**Hand-over: keyless ratchet chuck for a light cordless drill**

The customer sells a light cordless drill to tradespeople and home users. They want a keyless ratchet chuck, one that clicks when it is tight. Their users lose chuck keys, and bits work loose.

**Volume and cost:** 100,000 a year, at a works cost of no more than €6.

**Fits on:** a 3/8-24 UNF spindle.
- The thread is 14 mm long from a 16 mm shoulder. The 3 mm next to the shoulder may be run-out.
- A left-hand M5 screw goes into the spindle's end through the chuck. Its head is up to 8.5 mm across and 5 mm high. It comes with the drill.
- The spindle locks when the motor is off, so the user has one hand for the chuck.

**Must take:** round shanks from 1 to 10 mm, and 1/4 inch hexagon bits.

**Size:** the recess in the drill's case is 46 mm across and 58 mm long, measured from the spindle shoulder with the chuck fully open. Mass at most 250 g, or the drill gets nose-heavy.

**Use:**
- No more than 12 turns from fully open to fully shut.
- A strong hand puts about 8 N m on the chuck. Tightened like that, it should hold a 10 mm shank against 8 N m.
- It must not loosen through vibration.
- It runs at up to 2,000 rpm in wood and masonry dust, often with the drill pointing upwards. Nobody will strip it for cleaning.

**Our means:** we have presses, CNC lathes and mills, grinders, a hardening shop, moulding machines and an assembly line. Outside we can call on forges, die casters, powder-metal firms, spring makers, platers, extruders, rubber moulders and bearing stockists.

---

**What the hand has to achieve**

The one figure that drives everything is 8 N m in, 8 N m held. The hand's torque has to become axial thrust, the thrust a wedge force, and the wedge force friction on the shank. Every loss on the way costs grip.

Shanks from 1 to 10 mm need 4.5 mm of radial jaw travel. I take 4.8 mm, so that the jaws open to 10.4 mm and close to 0.75 mm.

**Three slanted jaws at 15 degrees**

Three jaws centre a round shank and also sit on alternate flats of a hexagon bit. They slide in slanted bores in the body and are driven by a threaded nut.

The angle trades length against grip. At 10 degrees, even the bare 4.5 mm takes 25.5 mm of stroke. That is 7.5 mm more than mine and makes the chuck about 59 mm long, too long for the recess. At 20 degrees the chuck is short, but the ideal wedge ratio falls from 3.7 to 2.7. At 15 degrees the stroke is 18 mm and the chuck is 51.8 mm long.

The jaws are 5.95 mm rods in 6 mm bores, with gripping lands parallel to the chuck's axis. Each land has three lengthwise ridges: the middle one grips a round shank, and all three bear on a hexagon's flat.

**A fine thread on a rolling bearing**

Eighteen millimetres in 12 turns needs a lead of at least 1.5 mm. I take 1.8 mm, which gives 10 turns. The thread is a buttress on a cone that follows the jaws' backs, and its 4 degree flank does the pushing.

With friction of 0.12 at a mean radius of 11 mm, the thrust is 8 / (0.011 × (0.12 + 0.026)) = 5.0 kN. A 3 mm lead would give 4.5 kN.

That holds only if the nut turns freely. A plain washer at 15.5 mm radius would add 1.9 mm of friction arm to the thread's 1.6 mm, and thrust would drop to 2.3 kN. So the nut runs on balls.

A stock thrust bearing won't go in. The jaws need 26.5 mm clear there, and the next standard bore, 30 mm, comes with a 47 mm outside diameter. I grind one track into the nut and one into a separate thrust ring, with 24 bought 3 mm balls between them. The tracks bear 15 degrees off the axis, so the balls also centre the nut.

**One whole nut, held by the ratchet**

A nut split in two could sit in a groove of the body, but it needs a pressed-on coupling ring to hold its halves. A one-piece nut costs less. It has to pass over the body from the nose, so the waist is 19.4 mm under a smallest nut bore of 19.7 mm.

Something must then keep the nut back. The ratchet teeth can't be cut on the body, because the nut has to pass and the jaw bores break out there. A separate toothed ring, pressed on ahead of the openings, does both jobs.

**Clicking and locking**

The thread is self-locking: its lead angle is 1.5 degrees against a friction angle near 7. Vibration can still shake it back, and the user gets no signal. So a spring in the nut's collar carries a pawl.

The sleeve can turn 20 degrees on the nut. A detent holds the two together until the nut stalls. Then the sleeve runs on, and a ramp pushes the pawl into 48 teeth. From there three ribs drive the nut directly and the pawl clicks. One tooth is 7.5 degrees, or 0.04 mm of jaw travel along the chuck.

Turning back lifts the pawl before the nut moves, so the pawl never carries the hand's torque.

**One sleeve, drawn, with a moulded inside**

The spindle lock makes a second, holding sleeve needless, so one sleeve runs from the rear cover to the nose.

Turned from bar, the sleeve would use about 440 g of steel for a 41 g shell. At €6 that is out, so it is deep drawn from 1 mm DC01 with a rolled knurl, 41 mm over the diamonds.

The pockets, ramp, ribs, keys and running bore all go into one glass-filled nylon liner. It holds about 5.5 cm³, or 7 g. In steel it would weigh 43 g and use up the 250 g.

**Materials and processes for the rest**

- **Body:** turned from 42CrMo4 bar bought tempered to 30 HRC, so it needs no hardening. The flange's back is square to the jaw bores, so the drill starts cleanly.
- **Jaws and nut:** 16MnCr5, case-hardened for the thread and the jaws' ridges. The jaws are broached and milled; the nut is turned and thread-milled.
- **Thrust ring:** O1 strip, blanked, hardened and ground.
- **Ratchet ring:** metal injection moulded in 42CrMo4, which forms 48 teeth without cutting. Only its bore is ground.
- **Pawl spring:** 0.6 mm strip, formed on a multi-slide.
- **Nose cap:** turned C45, hardened. It hoops the nose, carries the liner and keeps the sleeve on.
- **Ball cage and rear cover:** moulded in acetal and PA6.

**Dust**

At 2,000 rpm, dust at 15 mm radius sees about 67 g. Seals would drag on the sleeve, so I leave a slot in the rear cover behind each jaw, through which the opening jaws can push dust out. The spin itself only drives it outwards, against the cover's wall.

**Order of assembly**

1. Slide the greased jaws into the body from behind, tips level and about 7 mm forward of fully open, so that the nut clears their shoulders.
2. From the nose, add the thrust ring and the filled cage, then screw on the nut.
3. Press on the ratchet ring and spring the pawl spring into the nut.
4. Stake the liner into the sleeve and slide both on.
5. Press on the nose cap, then the rear cover from behind.
6. Check range, run-out and clicks.

**Check against the brief**

| Target | Verdict |
| --- | --- |
| Shanks 1 to 10 mm, 1/4 inch hexagon | met: 0.75 to 10.4 mm; centring of drills up to about 1.5 mm to be tested |
| Spindle and screw | met: full thread to 15 mm deep for the spindle's 14 mm; 9.8 mm bore for the 8.5 mm screw head, which ends 29 mm up, where the jaws stay 4.7 mm off the axis |
| 46 mm across | met: 41 mm |
| 58 mm long, open | met: 51.8 mm |
| 250 g | met: 218 g |
| 12 turns | met: 10, plus the 20 degrees of locking |
| Hold 8 N m on 10 mm | to be tested: 22 N m by the sum if the ridges bite, 5.8 N m if they don't |
| No loosening | to be tested |
| Dust at 2,000 rpm | to be tested, also with the nose up and without cleaning |
| €6 | not costed; served by the drawn sleeve, single liner, one-piece nut and moulded teeth, but all pieces and the assembly must be priced at 100,000 a year before release |

The holding torque is the weak point. With smooth lands and 0.12 everywhere, 5.0 kN of thrust gives 5.0 / (tan 21.8° + 0.12) = 9.6 kN on the shank, and 0.12 × 9.6 kN × 5 mm = 5.8 N m. Reaching 8 N m takes about 0.19 between jaw and shank, so a dry shank might hold and an oily one wouldn't. That is why the lands have hard ridges, 0.3 mm high, that bite into the shank.

A ridge's 90 degree crest raises the friction along the shank to 0.12 / sin 45° = 0.17, which leaves 5.0 / (tan 21.8° + 0.17) = 8.8 kN. But the crest sinks half as deep as its mark is wide, so the metal beside it can carry half that force sideways: 0.5 × 8.8 kN × 5 mm = 22 N m. This counts on a sharp crest and a softer shank. At 30 HRC the mark is only about 0.06 mm wide, so a blunt crest, or a shank as hard as the jaws, falls back towards 5.8 N m. That misses the target, so hard shanks call for a rougher, harder face on the lands, such as carbide grit, which isn't in the model yet. Before release, the grip must be proven at 8 N m on oiled 10 mm shanks. The ridges will mark soft shanks, and may hold the thinnest drills less true. Up to about 1.5 mm, a drill started off centre can lodge in the grooves of two jaws, 0.35 mm off the axis, and must then be set again. This stays open: trials with 1 mm drills must show whether the grooves have to be narrower.

Other trade-offs:
- Below about 1.6 mm the jaws' tails start to leave the nut. Fully shut, they still reach through 4.4 of its 6 mm.
- Only the press fit holds the ratchet ring if the nut pulls on jammed jaws. Pull-off must be tested.
- The spring's stress, estimated at up to 1,040 MPa, and its unlocking torque of 0.5 to 0.7 N m also need tests.
- Nothing is sealed, and a worn chuck is replaced whole.

design.py (build123d, millimetres) builds the pieces and their assembly, and ends with product, the parts list, where each made piece names the folder of its shop programs. Its other words: bodies: what moves as one, the first standing still; joins: how the copies of a body hold; joints: a tree, each at 0 in the pose drawn; holds_by: the pair that keeps a setting, or hand, or load; flexible: thin and springy; stops: copies that meet at the end of a range; couples: gears, screws, belts and cables; followers: pushed along until they touch; order: each copy with the way it comes from, and how far; show: about six seconds of the product at work; stands: false if it is held, hung or bolted down; mounted: what a wall, door or bench holds; set: formed after fitting; bends: pressed aside as the other moves; part_of: the larger machine; limbs: a latch, tab or flap that bends as part of its piece; yearly: how many are made in a year; spec: the ratings, loads, sizes and flows of such a product; lead: screwed in along its way.

FILE: design.py
"""Keyless ratchet drill chuck, 0.8 to 10 mm. Each piece's z runs from the spindle end towards the nose."""
from math import atan2, ceil, cos, degrees, pi, radians, tan

from build123d import *


# Names that end in _Z are stations along the chuck, from the body's rear face.
END_PLAY, GAP = 0.15, 0.2  # along the axis; beside mouldings and pressings
EDGE = 0.3  # chamfers
LEAD_IN, LEAD_IN_L = 0.15, 0.5  # of press fits, a side and along the axis
WALL, DRAFT, ROOT_R = 1.8, 0.5, 0.5  # of mouldings

# Sleeve: grip, shoulder and nose in one drawn shell
SLEEVE_D, SLEEVE_Z, SLEEVE_END_Z = 40.5, 6.5, 49
SLEEVE_CORNERS = [(SLEEVE_D, 32.8, 9), (38, 36.3, 2.5), (36, 37.2, 1.5), (26.8, SLEEVE_END_Z, 3)]  # diameter, station, radius
KNURL_D, KNURL_DEPTH = 41, 0.4  # over the diamonds, which are rolled up from the wall
KNURL_FROM, KNURL_PITCH, KNURL_ROWS, KNURL_STARTS = 0.5, 1.5, 16, 85
SLEEVE_T, SLEEVE_BORE = 1, 18.4
LUGS, LUG_ARC, LUG_H, LUG_L, LUG_CUT = 6, 9, 0.5, 0.8, 0.2  # staked up from the bore behind the liner

# Rear cover
COVER_D, COVER_Z, COVER_H = 40.8, 1.6, 4.4
COVER_EDGE, COVER_MOUTH = 0.6, 18.2
VENT_CIRCLE, VENT_W, VENT_ARC, VENT_R = 30.4, 1.7, 30, 0.7
ARROW = [(1.6, 1), (-2.5, 1), (-2.5, 1.6), (-4.9, 0)]  # half of it: round the rim, across the rim
ARROW_AT, ARROW_DEPTH = 2.4, 0.3
COVER_BORE, LIP_D, LIP_H = 36, 37.6, 1.8  # the lip enters the sleeve, with room to swell
HUB_D, HUB_Z, HUB_FIT = 20, 7, 0.1  # pressed on the serrations
BEAD_D, GROOVE_D, GROOVE_W = 15.9, 15.7, 1.5  # a bead in the hub snaps into a groove ahead of them

# Jaws and their thread
JAWS, JAW_ANGLE, APEX_Z = "ABC", 15, 58  # the three bores meet on the axis at APEX_Z
JAW_BORE, JAW_D, JAW_L = 6, 5.95, 41
TAIL_Z, TIP_Z = 4.5, 44  # fully open
FACET_ANGLE, LEAST_SHANK = 360 / len(JAWS), 0.75
LAND_RIDGE = 0.3  # height of the lengthwise ridges that bite into the shank, 90 degrees at the crest
LEAD, TURNS = 1.8, 10
LOAD_FLANK, BACK_FLANK = 4, 45  # a buttress thread, whose steep flank drives the jaws forward
PITCH_R, THREAD_DEPTH = 11, 1  # in the nut
TOOTH_DEPTH, TOOTH_ROOT_R = 1.75, 0.15  # a jaw's flanks would meet so far under its back
TOOTH_ROOF = 7  # degrees: the teeth fall away to both sides, and so follow the nut's curve
STOP_LAP, FLAT_DEPTH = 0.4, 0.7  # the teeth lie sunk, so that the shoulder at their end laps the nut's solid face
SLOPE, SLANT = tan(radians(JAW_ANGLE)), 1 / cos(radians(JAW_ANGLE))
STEEP, SHALLOW = tan(radians(LOAD_FLANK)), tan(radians(BACK_FLANK))
TOOTH_WAYS = [Vector(-tan(radians(TOOTH_ROOF)), side, 0).rotate(Axis.Y, JAW_ANGLE) + (0, 0, side * LEAD * SLANT / (2 * pi * PITCH_R))
              for side in (-1, 1)]  # from a tooth's middle to its two ends, slanted by the lead
RIDGE_R = TURNS * LEAD * SLOPE  # where a jaw's two facets would meet, fully open
LAND_R = RIDGE_R + LEAST_SHANK / 2  # the gripping lands open to 10.4 across

# Nut, with a slotted collar for the spring and the liner's ribs
NUT_D, NUT_Z, NUT_H = 33, 21.5, 6
NUT_MOUTH, NUT_CHAMFER = 25.2, 0.7  # the thread starts in a countersink
THREAD_END = NUT_H + 0.1  # its root leaves the front face between two jaws
COLLAR_BORE, COLLAR_H = 30.6, 6.5
LEDGE_BORE, LEDGE_H = 28, 1.5  # the spring lies on it
SLOTS, SLOT_W = 6, 9.5
NUT_FACE_Z = NUT_Z + NUT_H

# Thrust bearing
BALLS, BALL_D, BALL_CIRCLE = 24, 3, 31
TRACK_R, TRACK_DEPTH, CONTACT = 1.6, 0.35, 15  # ground tracks, a cup on the ring and a cone on the nut; the balls bear so far off the axis
THRUST_D, THRUST_BORE, THRUST_T = 35.5, 29, 1.8
CAGE_D, CAGE_BORE, CAGE_T, CAGE_LIP = 36.4, 26.3, 1.6, 1.7
TRACK_AT = Vector(0, TRACK_R - BALL_D / 2).rotate(Axis.Z, CONTACT)  # from a ball's centre to that of the cup's arc
BALL_RISE = TRACK_R - TRACK_DEPTH - TRACK_AT.Y  # from either race's face to the balls' centres
BALL_Z, THRUST_Z = NUT_Z - BALL_RISE, NUT_Z - 2 * BALL_RISE - THRUST_T

# Ratchet ring, which also retains the nut: hollowed over the jaws, and pressed on by its hub ahead of them
RATCHET_D, RATCHET_ROOT, RATCHET_H = 26.2, 25, 6.3
RATCHET_HUB, RATCHET_FIT = 22.5, 0.05
RATCHET_TEETH, RATCHET_LAND, PAWL_AT = 48, 1, -31  # in degrees: the flat of tips and roots, the flank that the pawl meets
RATCHET_Z = NUT_FACE_Z + END_PLAY

# Body
BOSS_D, COUNTERBORE_D, COUNTERBORE_L = 16, 10.7, 3.2
SERRATIONS, SERRATED_D, SERRATED_Z, SERRATION_DEPTH = 52, 16.5, 2, 0.2  # rolling also raises the crests 0.15 into the cover
MOUNT_D, MOUNT_PITCH = 3 / 8 * IN, IN / 24  # 3/8-24 UNF-2B, drawn plain
MOUNT_L, TAP_DRILL, TAP_DRILL_L, DRILL_POINT = 17.7, 8.5, 19.5, 140  # less the tap's lead, the full thread is 15 deep
SCREW_HOLE, HEAD_BORE, HEAD_Z = 5.5, 9.8, 24  # the head of the drill's left-hand M5 screw lies sunk behind the jaws' path
STOP_D, FLANGE_D, FLANGE_Z = 17.5, 32.5, 11
SPIGOT_D, SPIGOT_Z = THRUST_BORE - GAP, BALL_Z - BALL_D / 2  # centres the thrust ring
UNDER_NUT, WAIST_D = 1.55, 19.4  # the cone below the jaws' backs, and what the nut passes over
RELIEF_R, RELIEF = 1, [(WAIST_D, 30.5), (18, 34.3)]  # diameter, station: a shallow cove blunts the jaw bores' break-out
SEAT_D, SEAT_Z = 18.5, 38  # ground for the ratchet ring
NOSE_D, CAP_Z, NOSE_Z = 16, 45, 51.5  # ground for the nose cap
NOSE_BORE, FLOOR_Z = 10.5, 27

# Pawl spring: an open ring with a detent hump at +HUMP_AT, and a cam hump and the pawl at -HUMP_AT
STRIP_T, STRIP_W, TAB_W = 0.6, 5, 9.2
BEND_R, FLAT, PAWL_L = 2.4, 0.7, 3.3
HUMP_AT, FOOT_BEND, TAIL_BEND, PAWL_BEND = 360 / SLOTS, 40, 33, 12
RING_R, HUMP_R = (COLLAR_BORE - STRIP_T) / 2, BEND_R + STRIP_T / 2  # in the middle of the strip
CROWN = Vector(RING_R + HUMP_R, FLAT) + Vector(-2 * HUMP_R, FLAT).rotate(Axis.Z, -FOOT_BEND)  # a hump's centre, its foot on +x
CROWN_R, HUMP_HALF = BEND_R + STRIP_T, degrees(atan2(CROWN.Y, CROWN.X))
RING_BEND = 360 - 2 * (HUMP_AT + HUMP_HALF)
RING_FREE = -28  # the ring is formed so many degrees more open, half of them on each side, and so presses outward
HUMP = [(HUMP_R, -FOOT_BEND), (HUMP_R, 2 * (FOOT_BEND + HUMP_HALF))]  # radius and angle of each bend, from the ring outward
DETENT_ARM, PAWL_ARM = [*HUMP, HUMP[0], (RING_R, TAIL_BEND)], [*HUMP, (HUMP_R, -PAWL_BEND)]

# Cam liner
LINER_Z, LINER_BORE = 25, NUT_D + GAP
LINER_CORNERS = [(38.1, 32.3), (37.2, 34.2), (36, 35.6), (31.8, 36.6), (25.4, 47.2)]  # diameter, station: just inside the sleeve
KEYS, KEY_W, KEY_D, KEY_H = 12, 2.5, 21.4, 1.1  # their ends run against the nose cap
NOTCH = (22, KEY_W + GAP, SLEEVE_T / 2)  # for the keys, in the sleeve: across two, width, corner radius
LOCK = 20  # the sleeve's play on the nut, from unlocked to locked
RIB_D, CAM_R = COLLAR_BORE + 2 * GAP, 4.2  # the detent's pockets hold the locked sleeve with about 0.6 N m
POCKET_AT = CROWN.length + CROWN_R - CAM_R

# Nose cap: a hardened bush that hoops the nose, carries the liner and keeps the sleeve on
JOURNAL_D, CAP_D, CAP_CHAMFER, CAP_FIT = 18, 22.6, 1.9, 0.04
CAP_FLANGE_Z, CAP_END_Z = SLEEVE_END_Z - SLEEVE_T + KEY_H + END_PLAY, NOSE_Z + EDGE

UP = (Align.CENTER, Align.CENTER, Align.MIN)
OUTWARD = (Align.MIN, Align.CENTER)


def bore_r(z):
    """Distance of a jaw's axis from the chuck's, at a station."""
    return (APEX_Z - z) * SLOPE


def back_r(z):
    """Distance of a jaw's back from the chuck's axis, at a station."""
    return bore_r(z) + JAW_D / 2 * SLANT


def crest_r(z):
    """Radius of the nut's conical bore, z from its rear face."""
    return back_r(NUT_Z + z) - STOP_LAP - THREAD_DEPTH


def point_l(d):
    """Length of a drill's point."""
    return d / 2 / tan(radians(DRILL_POINT / 2))


JAW_AT = Pos(bore_r(TAIL_Z), 0, TAIL_Z) * Rot(0, -JAW_ANGLE, 0)
BODY_TAIL = [(BOSS_D / 2 - EDGE, 0), (BOSS_D / 2, EDGE), (BOSS_D / 2, SERRATED_Z - EDGE), (SERRATED_D / 2, SERRATED_Z),
             (SERRATED_D / 2, HUB_Z), (STOP_D / 2, HUB_Z), (STOP_D / 2, FLANGE_Z),
             (FLANGE_D / 2, FLANGE_Z + (FLANGE_D - STOP_D) / 2 * SLOPE)]  # the flange's back is square to the jaw bores
BODY_NOSE = [(FLANGE_D / 2, THRUST_Z), (SPIGOT_D / 2, THRUST_Z), (SPIGOT_D / 2, SPIGOT_Z),
             (back_r(SPIGOT_Z) - UNDER_NUT, SPIGOT_Z), (WAIST_D / 2, NUT_FACE_Z), (WAIST_D / 2, SEAT_Z), (SEAT_D / 2, SEAT_Z),
             (SEAT_D / 2, CAP_Z - LEAD_IN_L), (SEAT_D / 2 - LEAD_IN, CAP_Z), (NOSE_D / 2, CAP_Z),
             (NOSE_D / 2, NOSE_Z - LEAD_IN_L), (NOSE_D / 2 - LEAD_IN, NOSE_Z)]


def make_body():
    with BuildPart() as body:
        with BuildSketch(Plane.XZ):
            Polygon((0, 0), *BODY_TAIL, *BODY_NOSE, (0, NOSE_Z), align=None)
            Polygon((0, 0), (COUNTERBORE_D / 2 + EDGE, 0), (COUNTERBORE_D / 2, EDGE), (COUNTERBORE_D / 2, COUNTERBORE_L),
                    (MOUNT_D / 2, COUNTERBORE_L + point_l(COUNTERBORE_D - MOUNT_D)), (MOUNT_D / 2, MOUNT_L), (TAP_DRILL / 2, MOUNT_L),
                    (TAP_DRILL / 2, TAP_DRILL_L), (0, TAP_DRILL_L + point_l(TAP_DRILL)), align=None, mode=Mode.SUBTRACT)  # mount
            Polygon((0, FLOOR_Z - point_l(NOSE_BORE)), (NOSE_BORE / 2, FLOOR_Z), (NOSE_BORE / 2, NOSE_Z - EDGE),
                    (NOSE_BORE / 2 + EDGE, NOSE_Z), (0, NOSE_Z), align=None, mode=Mode.SUBTRACT)  # nose bore
            with Locations((GROOVE_D / 2, HUB_Z - GROOVE_W)):
                Rectangle(GROOVE_W, GROOVE_W, align=Align.MIN, mode=Mode.SUBTRACT)
            shallow, deep = (Vector(d / 2 + RELIEF_R, z) for d, z in RELIEF)
            SlotCenterPoint((shallow + deep) / 2, deep, 2 * RELIEF_R, mode=Mode.SUBTRACT)
        revolve(axis=Axis.Z)
        with Locations((0, 0, NOSE_Z)):
            CounterBoreHole(SCREW_HOLE / 2, HEAD_BORE / 2, NOSE_Z - HEAD_Z)
        with BuildSketch(), PolarLocations(SERRATED_D / 2 + SERRATION_DEPTH, SERRATIONS):
            RegularPolygon(2 * SERRATION_DEPTH, 4)
        extrude(amount=HUB_Z - GROOVE_W, mode=Mode.SUBTRACT)
        with PolarLocations(0, len(JAWS)), Locations(JAW_AT):
            Cylinder(JAW_BORE / 2, APEX_Z, align=UP, mode=Mode.SUBTRACT)
    return body.part


def tooth_form(number):
    """What is cut from the back of jaw 0, 1 or 2, across and along its rod: each jaw's teeth lie a third of a lead further forward."""
    last = NUT_Z + THREAD_END + LEAD * number / len(JAWS) - THREAD_DEPTH * STEEP
    roots = [(back_r(last - k * LEAD) - TOOTH_DEPTH, last - k * LEAD) for k in range(ceil((last - TAIL_Z) / LEAD))]
    with BuildSketch() as form:
        Polygon(*[(back_r(z) - FLAT_DEPTH, z) for z in (NOSE_Z, 0)], (SLEEVE_D / 2, 0), (SLEEVE_D / 2, NOSE_Z), align=None)
        with Locations(*roots):
            Polygon((0, 0), (TOOTH_DEPTH, -TOOTH_DEPTH * SHALLOW), (TOOTH_DEPTH, TOOTH_DEPTH * STEEP), align=None)
        split(bisect_by=Plane.XZ.offset(-NUT_FACE_Z))  # the shoulder that stops against the nut
        for r, z in roots:  # where the shoulder cuts the last gap short, its root is smaller
            fillet(form.vertices().sort_by_distance((r, z))[0], TOOTH_ROOT_R if z < NUT_FACE_Z + EDGE else TOOTH_ROOT_R / 3)
    return Rot(0, 0, -JAW_ANGLE) * Pos(-bore_r(TAIL_Z), -TAIL_Z) * form.face()


def make_jaw(number):
    with BuildPart() as jaw:  # its own z runs along the rod, from the tail
        Cylinder(JAW_D / 2, JAW_L, align=UP)
        with BuildSketch(JAW_AT.inverse()):  # land and facets, parallel to the chuck's axis, up to the tip
            with Locations((RIDGE_R, 0)):
                Polygon((0, 0), *[Vector(JAW_L, 0).rotate(Axis.Z, side * FACET_ANGLE / 2) for side in (-1, 1)], align=None)
            with Locations((LAND_R, 0)):  # two grooves leave three ridges on the land
                Polygon((-LEAST_SHANK, -LEAST_SHANK), (0, -LEAST_SHANK), (0, -2 * LAND_RIDGE), (LAND_RIDGE, -LAND_RIDGE), (0, 0),
                        (LAND_RIDGE, LAND_RIDGE), (0, 2 * LAND_RIDGE), (0, LEAST_SHANK), (-LEAST_SHANK, LEAST_SHANK),
                        align=None, mode=Mode.SUBTRACT)
        extrude(amount=TIP_Z, mode=Mode.INTERSECT)
        for way in TOOTH_WAYS:
            with BuildSketch(Plane.XZ):
                add(tooth_form(number))
            extrude(amount=JAW_D, dir=way, mode=Mode.SUBTRACT)
    return jaw.part


def make_nut():
    behind, ahead = THREAD_DEPTH / (1 + SLOPE * STEEP), THREAD_DEPTH / (1 - SLOPE * SHALLOW)  # depths of the groove's two flanks
    groove = [(behind, -behind * STEEP), (0, 0), (ahead, ahead * SHALLOW)]
    roots = [THREAD_END + k * LEAD for k in range(-ceil(NUT_H / LEAD) - 1, 1)]
    coils = [Helix(LEAD * SLANT, LEAD, crest_r(root) + THREAD_DEPTH - depth, center=(0, 0, root + z), cone_angle=-JAW_ANGLE).edge()
             for root in roots for depth, z in groove]
    thread = Shell([Face.make_surface_from_curves(a, b) for a, b in zip(coils, coils[1:])])  # conical, right-handed
    with BuildPart() as nut:
        with BuildSketch(Plane.XZ):
            Polygon((2 * crest_r(NUT_CHAMFER) - NUT_MOUTH / 2, 2 * NUT_CHAMFER), (NUT_MOUTH / 2, 0), (NUT_D / 2, 0),
                    (NUT_D / 2, NUT_H), (NOSE_D / 2, NUT_H), align=None)
            with Locations((BALL_CIRCLE / 2 - TRACK_AT.X, TRACK_DEPTH - TRACK_R)):
                SlotCenterPoint((TRACK_R, 0), (0, 0), 2 * TRACK_R, mode=Mode.SUBTRACT)  # the ball track, open outward
        revolve(axis=Axis.Z)
        split(bisect_by=thread)
        for bore, height in ((LEDGE_BORE, LEDGE_H), (COLLAR_BORE, COLLAR_H)):
            with BuildSketch(Plane.XY.offset(NUT_H)):
                Circle(NUT_D / 2)
                Circle(bore / 2, mode=Mode.SUBTRACT)
            extrude(amount=height)
        chamfer(nut.edges().group_by(Axis.Z)[-1].sort_by(SortBy.RADIUS)[-1], EDGE)
        with Locations((0, 0, NUT_H)), PolarLocations(NUT_D / 2, SLOTS):
            Box(SLOT_W, SLOT_W, COLLAR_H, align=UP, mode=Mode.SUBTRACT)
    return nut.part


def make_thrust_ring():
    with BuildPart() as ring:
        with BuildSketch(Plane.XZ):
            with Locations((THRUST_BORE / 2, 0)):
                Rectangle((THRUST_D - THRUST_BORE) / 2, THRUST_T, align=Align.MIN)
            with Locations((BALL_CIRCLE / 2 + TRACK_AT.X, THRUST_T - TRACK_DEPTH + TRACK_R)):
                SlotCenterPoint((-TRACK_R, 0), (0, 0), 2 * TRACK_R, mode=Mode.SUBTRACT)  # the ball track, open inward
        revolve(axis=Axis.Z)
    return ring.part


def make_ball():
    with BuildPart() as ball:
        Sphere(BALL_D / 2)
    return ball.part


def make_ball_cage():
    with BuildPart() as cage:
        Cylinder(CAGE_D / 2, CAGE_T)
        with BuildSketch(Plane.XY.offset(CAGE_T / 2)):  # the lip centres it on the nut
            Circle(CAGE_D / 2)
            Circle(NUT_D / 2 + GAP, mode=Mode.SUBTRACT)
        extrude(amount=CAGE_LIP)
        Hole(CAGE_BORE / 2)
        with PolarLocations(BALL_CIRCLE / 2, BALLS):
            Sphere((BALL_D + GAP) / 2, arc_size2=0, align=(Align.CENTER, Align.CENTER, Align.MAX), mode=Mode.SUBTRACT)  # cups carry the balls
            Cylinder((BALL_D + GAP) / 2, BALL_D, align=UP, mode=Mode.SUBTRACT)
    return cage.part


def make_ratchet_ring(stock=0):
    """With stock, as moulded: the bore is smaller, and drafted."""
    tooth = [(RATCHET_ROOT, -RATCHET_LAND), (RATCHET_ROOT, 0), (RATCHET_D, 0), (RATCHET_D, RATCHET_LAND)]  # diameter, degrees
    flanks = [PAWL_AT + k * 360 / RATCHET_TEETH for k in range(RATCHET_TEETH)]
    seat, end, pilot = SEAT_Z - RATCHET_Z, CAP_Z - RATCHET_Z, (WAIST_D + GAP) / 2
    mouth, bore, lean = back_r(RATCHET_Z) + GAP, (SEAT_D - RATCHET_FIT) / 2, (end - seat) * tan(radians(DRAFT))
    with BuildPart() as ring:
        with BuildSketch():
            Polygon(*[Vector(d / 2, 0).rotate(Axis.Z, flank + angle) for flank in flanks for d, angle in tooth], align=None)
        extrude(amount=RATCHET_H)
        with BuildSketch(Plane.XZ):  # hub
            Polygon((0, RATCHET_H), (RATCHET_ROOT / 2 - EDGE, RATCHET_H), (RATCHET_HUB / 2 + lean, seat), (RATCHET_HUB / 2, end), (0, end), align=None)
        revolve(axis=Axis.Z)
        with BuildSketch(Plane.XZ):  # room for the jaws, pilot, shoulder and bore
            Polygon((0, 0), (mouth, 0), (pilot + lean, RATCHET_H), (pilot, seat), (bore + LEAD_IN, seat),
                    (bore - stock, seat + LEAD_IN_L * (1 + stock / LEAD_IN)), (bore - 1.5 * stock, end), (0, end), align=None)
        revolve(axis=Axis.Z, mode=Mode.SUBTRACT)
    return ring.part


def make_pawl_spring():
    with BuildPart() as spring:
        with BuildSketch():
            with BuildLine():
                ring = CenterArc((0, 0), RING_R, 180 - RING_BEND / 2, RING_BEND)
                for end, hand, bends, last in ((0, -1, DETENT_ARM, FLAT), (1, 1, PAWL_ARM, PAWL_L)):
                    at, way = ring @ end, (ring % end) * hand
                    for radius, angle in bends:
                        bend = JernArc(Line(at, at + way * FLAT) @ 1, way, radius, hand * angle)
                        at, way = bend @ 1, bend % 1
                    Line(at, at + way * last)
            trace(line_width=STRIP_T)
        extrude(amount=LEDGE_H + STRIP_W)
        with BuildSketch():  # leaves the tab, which anchors it in a slot of the nut
            Circle(SLEEVE_D / 2)
            with Locations((-RING_R, 0)):
                Rectangle(TAB_W, TAB_W, mode=Mode.SUBTRACT)
        extrude(amount=LEDGE_H, mode=Mode.SUBTRACT)
    return spring.part


def sleeve_form(inset=0, trim=0):
    """The solid within the sleeve's outer face, or with inset SLEEVE_T within its inner one; trim lengthens the mouth."""
    corners = [(d / 2, z - SLEEVE_Z) for d, z, _ in SLEEVE_CORNERS]
    with BuildPart() as form:
        with BuildSketch(Plane.XZ) as section:
            Polygon((0, -trim - inset), (SLEEVE_D / 2, -trim - inset), *corners, (0, SLEEVE_END_Z - SLEEVE_Z), align=None)
            for corner, (_, _, radius) in zip(corners, SLEEVE_CORNERS):
                fillet(section.vertices().sort_by_distance(corner)[0], radius)
        revolve(axis=Axis.Z)
        if inset:
            offset(amount=-inset)
    return form.part


def diamond_knurl():
    """A drum of four-sided pyramids, on a grid of half pitches."""
    def point(step, row):
        tip = (step + row) % 2 and 0 < row < 2 * KNURL_ROWS
        radius = KNURL_D / 2 - (0 if tip else KNURL_DEPTH)
        return Vector(radius, 0, KNURL_FROM + row * KNURL_PITCH / 2).rotate(Axis.Z, step * 180 / KNURL_STARTS)

    facets = [[point(step, row) for step in range(2 * KNURL_STARTS)] for row in (0, 2 * KNURL_ROWS)]
    for step in range(2 * KNURL_STARTS):
        for row in range(2 * KNURL_ROWS):
            a, b = (step + 1, step) if (step + row) % 2 else (step, step + 1)  # the valley crosses from a to b
            facets += [[point(a, row), point(b, row + 1), tip] for tip in (point(b, row), point(a, row + 1))]
    return Solid(Shell([Face(Wire.make_polygon(corners)) for corners in facets]))


def make_sleeve(staked=True):
    front, furrow = LINER_Z - SLEEVE_Z, LUG_L * LUG_H / LUG_CUT
    with BuildPart() as hollow:
        add(sleeve_form(SLEEVE_T))
        with BuildSketch():  # the opening, notched for the liner's keys
            Circle(SLEEVE_BORE / 2)
            with PolarLocations(0, KEYS // 2, angular_range=180):
                RectangleRounded(*NOTCH)
        extrude(amount=SLEEVE_END_Z)
        if staked:  # the lugs, and the furrows that their metal comes from
            for z, length, mode in ((front, LUG_L, Mode.SUBTRACT), (front - LUG_L, furrow, Mode.ADD)):
                with BuildSketch(*[Plane.XZ.rotated((0, 0, k * 360 / LUGS)) for k in range(LUGS)]):
                    with Locations((SLEEVE_D / 2 - SLEEVE_T + LUG_CUT, z)):
                        Rectangle(LUG_CUT + LUG_H, length, align=Align.MAX)
                revolve(axis=Axis.Z, revolution_arc=LUG_ARC, mode=mode)
    with BuildPart() as sleeve:
        add(sleeve_form())
        chamfer(sleeve.edges().sort_by(Axis.Z)[0], EDGE)
        with Locations((0, 0, KNURL_FROM)):
            Cylinder(KNURL_D, KNURL_ROWS * KNURL_PITCH, align=UP, mode=Mode.SUBTRACT)
        add(diamond_knurl())
        add(hollow.part, mode=Mode.SUBTRACT)
    return sleeve.part


def make_cam_liner():
    roof, hub, end = (z - LINER_Z for z in (NUT_FACE_Z + COLLAR_H + GAP, CAP_Z + END_PLAY, SLEEVE_END_Z - SLEEVE_T))
    skirt, hub_corner = (SLEEVE_D - GAP) / 2 - SLEEVE_T, (RATCHET_HUB / 2 + ROOT_R, hub)
    outside = [(d / 2, z - LINER_Z) for d, z in LINER_CORNERS]
    with BuildSketch() as rib:  # what stays inside a slot of the nut through the sleeve's play
        Circle(LINER_BORE / 2 + GAP)
        for turn in (0, LOCK):
            Rectangle(SLEEVE_D, SLOT_W, rotation=turn, align=OUTWARD, mode=Mode.INTERSECT)
        Circle(RIB_D / 2, mode=Mode.SUBTRACT)
    with BuildPart() as liner:
        with BuildSketch(Plane.XZ) as section:
            Polygon((0, 0), (skirt, 0), *outside, (CAP_D / 2, end), (0, end), (0, hub), hub_corner, (LEDGE_BORE / 2, roof), (0, roof), align=None)
            fillet([section.vertices().sort_by_distance(corner)[0] for corner in (outside[-2], hub_corner)], ROOT_R)
        revolve(axis=Axis.Z)
        with BuildSketch(Plane.XY.offset(end)), PolarLocations(0, KEYS // 2, angular_range=180):
            Rectangle(KEY_D, KEY_W)
        extrude(amount=KEY_H)
        Hole((JOURNAL_D + GAP) / 2)
        with BuildSketch() as cams:
            Circle(LINER_BORE / 2)
            with Locations(*[Rot(0, 0, angle) * Pos(POCKET_AT, 0) for angle in (-HUMP_AT, HUMP_AT, HUMP_AT + LOCK)]):
                Circle(CAM_R)  # the pawl's pocket and the detent's two
            with BuildLine():  # the cam hump's path: its ramp takes the whole of the sleeve's play
                ramp = Line(Vector(CROWN.length, 0).rotate(Axis.Z, -HUMP_AT), Vector(LINER_BORE / 2 - CROWN_R, 0).rotate(Axis.Z, LOCK - HUMP_AT))
            SlotCenterPoint(ramp @ 0.5, ramp @ 0, 2 * CROWN_R)
            fillet(cams.vertices().filter_by_position(Axis.Y, 0, LINER_BORE), ROOT_R)
            offset(amount=roof * tan(radians(DRAFT)))
        extrude(amount=roof, taper=DRAFT, mode=Mode.SUBTRACT)
        with BuildSketch(Plane.XY.offset(roof)), PolarLocations(0, SLOTS // 2):
            add(rib.sketch)
        extrude(amount=-COLLAR_H, taper=DRAFT)
    return liner.part


def make_rear_cover():
    bore, hub, lip, lean = (SERRATED_D - HUB_FIT) / 2, HUB_Z - COVER_Z, COVER_H + LIP_H, COVER_H * tan(radians(2 * DRAFT))
    roots = [(COVER_BORE / 2, WALL), (HUB_D / 2, WALL)]
    bead = [(bore + LEAD_IN, hub), (BEAD_D / 2, hub - GROOVE_W / 2), (BEAD_D / 2, hub - GROOVE_W + EDGE), (bore, hub - GROOVE_W)]
    with BuildPart() as cover:
        with BuildSketch(Plane.XZ) as section:
            Polygon((COVER_MOUTH / 2, 0), (COVER_D / 2 - lean, 0), (COVER_D / 2, COVER_H), (LIP_D / 2, COVER_H), (LIP_D / 2 - lean, lip),
                    (COVER_BORE / 2 + lean, lip), *roots, (HUB_D / 2 - lean, hub), *bead, (bore, COVER_MOUTH / 2 - bore), align=None)
            chamfer(section.vertices().sort_by_distance((COVER_D / 2, 0))[0], COVER_EDGE)
            fillet([section.vertices().sort_by_distance(root)[0] for root in roots], ROOT_R)
        revolve(axis=Axis.Z)
        with BuildSketch() as vents:  # a dust slot behind each jaw
            with BuildLine():
                for k in range(len(JAWS)):
                    CenterArc((0, 0), VENT_CIRCLE / 2, k * FACET_ANGLE - VENT_ARC / 2, VENT_ARC)
            trace(line_width=VENT_W)
            fillet(vents.vertices(), VENT_R)
        extrude(amount=WALL, dir=(0, 0, 1), mode=Mode.SUBTRACT)
        with BuildPart(mode=Mode.SUBTRACT):  # the arrow, sunk in the rim
            with BuildSketch(Plane.YZ), Locations((0, ARROW_AT)):
                Polygon(*ARROW, *[(u, -v) for u, v in ARROW[-2::-1]], align=None)
            extrude(amount=-COVER_D)
            Cylinder(COVER_D / 2 - ARROW_DEPTH, COVER_H, align=UP, mode=Mode.SUBTRACT)
    return cover.part


def make_nose_cap():
    bore, flange, end = (NOSE_D - CAP_FIT) / 2, CAP_FLANGE_Z - CAP_Z, CAP_END_Z - CAP_Z
    with BuildPart() as cap:
        with BuildSketch(Plane.XZ) as section:
            Polygon((bore, 0), (JOURNAL_D / 2, 0), (JOURNAL_D / 2, flange), (CAP_D / 2, flange), (CAP_D / 2, end), (bore, end), align=None)
            chamfer(section.vertices().sort_by_distance((CAP_D / 2, end))[0], CAP_CHAMFER)
            chamfer(section.vertices().group_by(Axis.Y)[0], EDGE)
        revolve(axis=Axis.Z)
    return cap.part


CENTRE = [0, 0, KNURL_D / 2]
CHUCK = Plane(CENTRE, x_dir=(0, 1, 0), z_dir=(1, 0, 0)).location
DRAWN_TURNS = 4
OPEN, SHUT, FEED = -360 * DRAWN_TURNS, 360 * (TURNS - DRAWN_TURNS), LEAD * SLANT / 360  # degrees of the nut; mm of a jaw for each
JAW_PLACES = {n: CHUCK * Rot(0, 0, k * FACET_ANGLE) * JAW_AT * Pos(0, 0, -OPEN * FEED) for k, n in enumerate(JAWS)}

if __name__ == "__main__":
    ball = make_ball()
    assembly = Compound(children=[
        CHUCK * make_body(),  # Body-1
        JAW_PLACES["A"] * make_jaw(0),  # Jaw A-1
        JAW_PLACES["B"] * make_jaw(1),  # Jaw B-1
        JAW_PLACES["C"] * make_jaw(2),  # Jaw C-1
        CHUCK * Pos(0, 0, THRUST_Z) * make_thrust_ring(),  # Thrust ring-1
        CHUCK * Pos(0, 0, BALL_Z) * make_ball_cage(),  # Ball cage-1
        *[CHUCK * Pos(0, 0, BALL_Z) * place * ball for place in PolarLocations(BALL_CIRCLE / 2, BALLS)],  # Ball
        CHUCK * Pos(0, 0, NUT_Z) * make_nut(),  # Nut-1
        CHUCK * Pos(0, 0, RATCHET_Z) * make_ratchet_ring(),  # Ratchet ring-1
        CHUCK * Pos(0, 0, NUT_FACE_Z) * make_pawl_spring(),  # Pawl spring-1
        CHUCK * Pos(0, 0, LINER_Z) * make_cam_liner(),  # Cam liner-1
        CHUCK * Pos(0, 0, SLEEVE_Z) * make_sleeve(),  # Sleeve-1
        CHUCK * Pos(0, 0, CAP_Z) * make_nose_cap(),  # Nose cap-1
        CHUCK * Pos(0, 0, COVER_Z) * make_rear_cover(),  # Rear cover-1
    ])

FORWARD, BACK = [1, 0, 0], [-1, 0, 0]  # turning about BACK, clockwise seen from the nose, tightens
FROM_NOSE, FROM_TAIL = {"from": FORWARD, "travel": NOSE_Z}, {"from": BACK, "travel": NOSE_Z}
BALL_COPIES = [f"Ball-{k + 1}" for k in range(BALLS)]
ARM = Vector(RING_R, 0, NUT_FACE_Z + LEDGE_H + STRIP_W / 2).rotate(Axis.Z, HUMP_AT + 90)
ARM_SWING = [0, 5]
CLICKS = 3 * 360 / RATCHET_TEETH

product = {
    "name": "Keyless ratchet drill chuck, 0.8 to 10 mm, 3/8-24 UNF",
    "yearly": 100000,
    "pieces": {
        "Body": {"folder": "body", "material": "alloy steel 42CrMo4", "finish": "steel"},  # as sold, tempered to 30 HRC
        **{f"Jaw {n}": {"folder": f"jaw_{n.lower()}", "material": "case-hardening steel 16MnCr5", "finish": "steel"} for n in JAWS},
        "Thrust ring": {"folder": "thrust_ring", "material": "tool steel O1", "finish": "steel"},
        "Ball cage": {"folder": "ball_cage", "material": "acetal (POM)", "finish": "white plastic"},
        "Ball": {"bought": f"BALL {BALL_D}"},
        "Nut": {"folder": "nut", "material": "case-hardening steel 16MnCr5", "finish": "steel"},
        "Ratchet ring": {"folder": "ratchet_ring", "material": "alloy steel 42CrMo4", "finish": "steel"},
        "Pawl spring": {"folder": "pawl_spring", "material": "spring steel", "finish": "steel", "flexible": True},
        "Cam liner": {"folder": "cam_liner", "material": "PA6-GF30", "finish": "black plastic"},
        "Sleeve": {"folder": "sleeve", "material": "steel DC01", "finish": "#38383a paint", "set": True},
        "Nose cap": {"folder": "nose_cap", "material": "steel C45", "finish": "blackened steel"},
        "Rear cover": {"folder": "rear_cover", "material": "PA6", "finish": "#e2453f plastic"},
    },
    "bodies": {"body": ["Body-1"], "nut": ["Nut-1", "Pawl spring-1"], "sleeve": ["Cam liner-1", "Sleeve-1"],
               "bearing": ["Ball cage-1", *BALL_COPIES], **{f"jaw {n}": [f"Jaw {n}-1"] for n in JAWS}},
    "joins": [["Ratchet ring-1", "Body-1", "press"], ["Nose cap-1", "Body-1", "press"], ["Rear cover-1", "Body-1", "press"],
              ["Rear cover-1", "Body-1", "snap"], ["Sleeve-1", "Cam liner-1", "stake"]],
    "joints": [
        {"name": "tighten", "type": "hinge", "on": "body", "moves": "nut", "at": CENTRE, "axis": BACK, "range": [OPEN, SHUT],
         "holds_by": ["Pawl spring-1", "Ratchet ring-1"]},  # once locked; until then only the self-locking thread holds
        {"name": "lock", "type": "hinge", "on": "nut", "moves": "sleeve", "at": CENTRE, "axis": BACK, "range": [0, LOCK],
         "holds_by": ["Pawl spring-1", "Cam liner-1"]},
        {"name": "bearing", "type": "hinge", "on": "body", "moves": "bearing", "at": CENTRE, "axis": BACK},
        *[{"name": f"jaw {n}", "type": "slide", "on": "body", "moves": f"jaw {n}", "at": place.position, "axis": place.z_axis.direction,
           "range": [OPEN * FEED, SHUT * FEED]} for n, place in JAW_PLACES.items()],
    ],
    "couples": [{"follows": f"jaw {n}", "drive": "tighten", "ratio": FEED, "between": [f"Jaw {n}-1", "Nut-1"]} for n in JAWS],
    "stops": [*[{"joint": f"jaw {n}", "at": OPEN * FEED, "between": [f"Jaw {n}-1", "Nut-1"]} for n in JAWS],
              *[{"joint": f"jaw {n}", "at": SHUT * FEED, "between": [f"Jaw {n}-1", f"Jaw {JAWS[k - 1]}-1"]} for k, n in enumerate(JAWS)],
              *[{"joint": "lock", "at": at, "between": ["Cam liner-1", "Nut-1"]} for at in (0, LOCK)]],
    "limbs": [
        {"name": "pawl", "of": "Pawl spring-1", "box": [[ARM.X, -NUT_D, 0], [NUT_D, 0, COLLAR_H]],
         "at": [ARM.Z, ARM.X, CENTRE[2] - ARM.Y], "axis": FORWARD, "range": ARM_SWING},
        {"name": "detent", "of": "Pawl spring-1", "box": [[ARM.X, 0, 0], [NUT_D, NUT_D, COLLAR_H]],
         "at": [ARM.Z, ARM.X, CENTRE[2] + ARM.Y], "axis": BACK, "range": ARM_SWING},
    ],
    "followers": [{"joint": arm, "between": [arm, "Cam liner-1"], "toward": -1} for arm in ("pawl", "detent")],
    "bends": [["Pawl spring-1", "Ratchet ring-1"]],
    "order": [  # jaws, thread, balls, ratchet and cams go in with lithium grease
        {"put": ["Body-1"]},
        *[{"put": [f"Jaw {n}-1"], "from": -place.z_axis.direction, "travel": JAW_L} for n, place in JAW_PLACES.items()],
        {"put": ["Thrust ring-1"], **FROM_NOSE},
        {"group": "bearing", "steps": [{"put": ["Ball cage-1"]}, {"put": BALL_COPIES, **FROM_NOSE}]},
        {"put": ["@bearing"], **FROM_NOSE},
        {"put": ["Nut-1"], **FROM_NOSE, "lead": LEAD, "at": CENTRE},
        {"put": ["Ratchet ring-1"], **FROM_NOSE},
        {"put": ["Pawl spring-1"], **FROM_NOSE},
        {"group": "grip", "steps": [{"put": ["Sleeve-1"]}, {"put": ["Cam liner-1"], **FROM_TAIL}]},
        {"put": ["@grip"], **FROM_NOSE},
        {"put": ["Nose cap-1"], **FROM_NOSE},
        {"put": ["Rear cover-1"], **FROM_TAIL},
    ],
    "show": [{"move": {"tighten": SHUT - CLICKS}, "seconds": 2.2}, {"move": {"lock": LOCK}, "seconds": 0.5},
             {"move": {"tighten": SHUT}, "seconds": 0.8}, {"move": {"lock": 0}, "seconds": 0.5}, {"move": {"tighten": 0}, "seconds": 2.2}],
    "stands": False, "mounted": ["Body-1"], "part_of": "cordless drill",
    "spec": {"size": [CAP_END_Z, KNURL_D, KNURL_D], "grams": 218, "mates": [["Body-1", "3/8-24"]],
             "work": [{"drive": "tighten", "by": "hand", "out": "jaw A", "travel": 18, "newtons": 1200}],
             # The hand's torque reaches the nut through the liner's ribs. The sleeve lifts the pawl before it turns the nut back,
             # so the pawl holds only what vibration and the detent put on the self-locking thread
             "loads": [{"joint": "tighten", "newton_metres": 8}, {"joint": "lock", "newton_metres": 8}]},
}
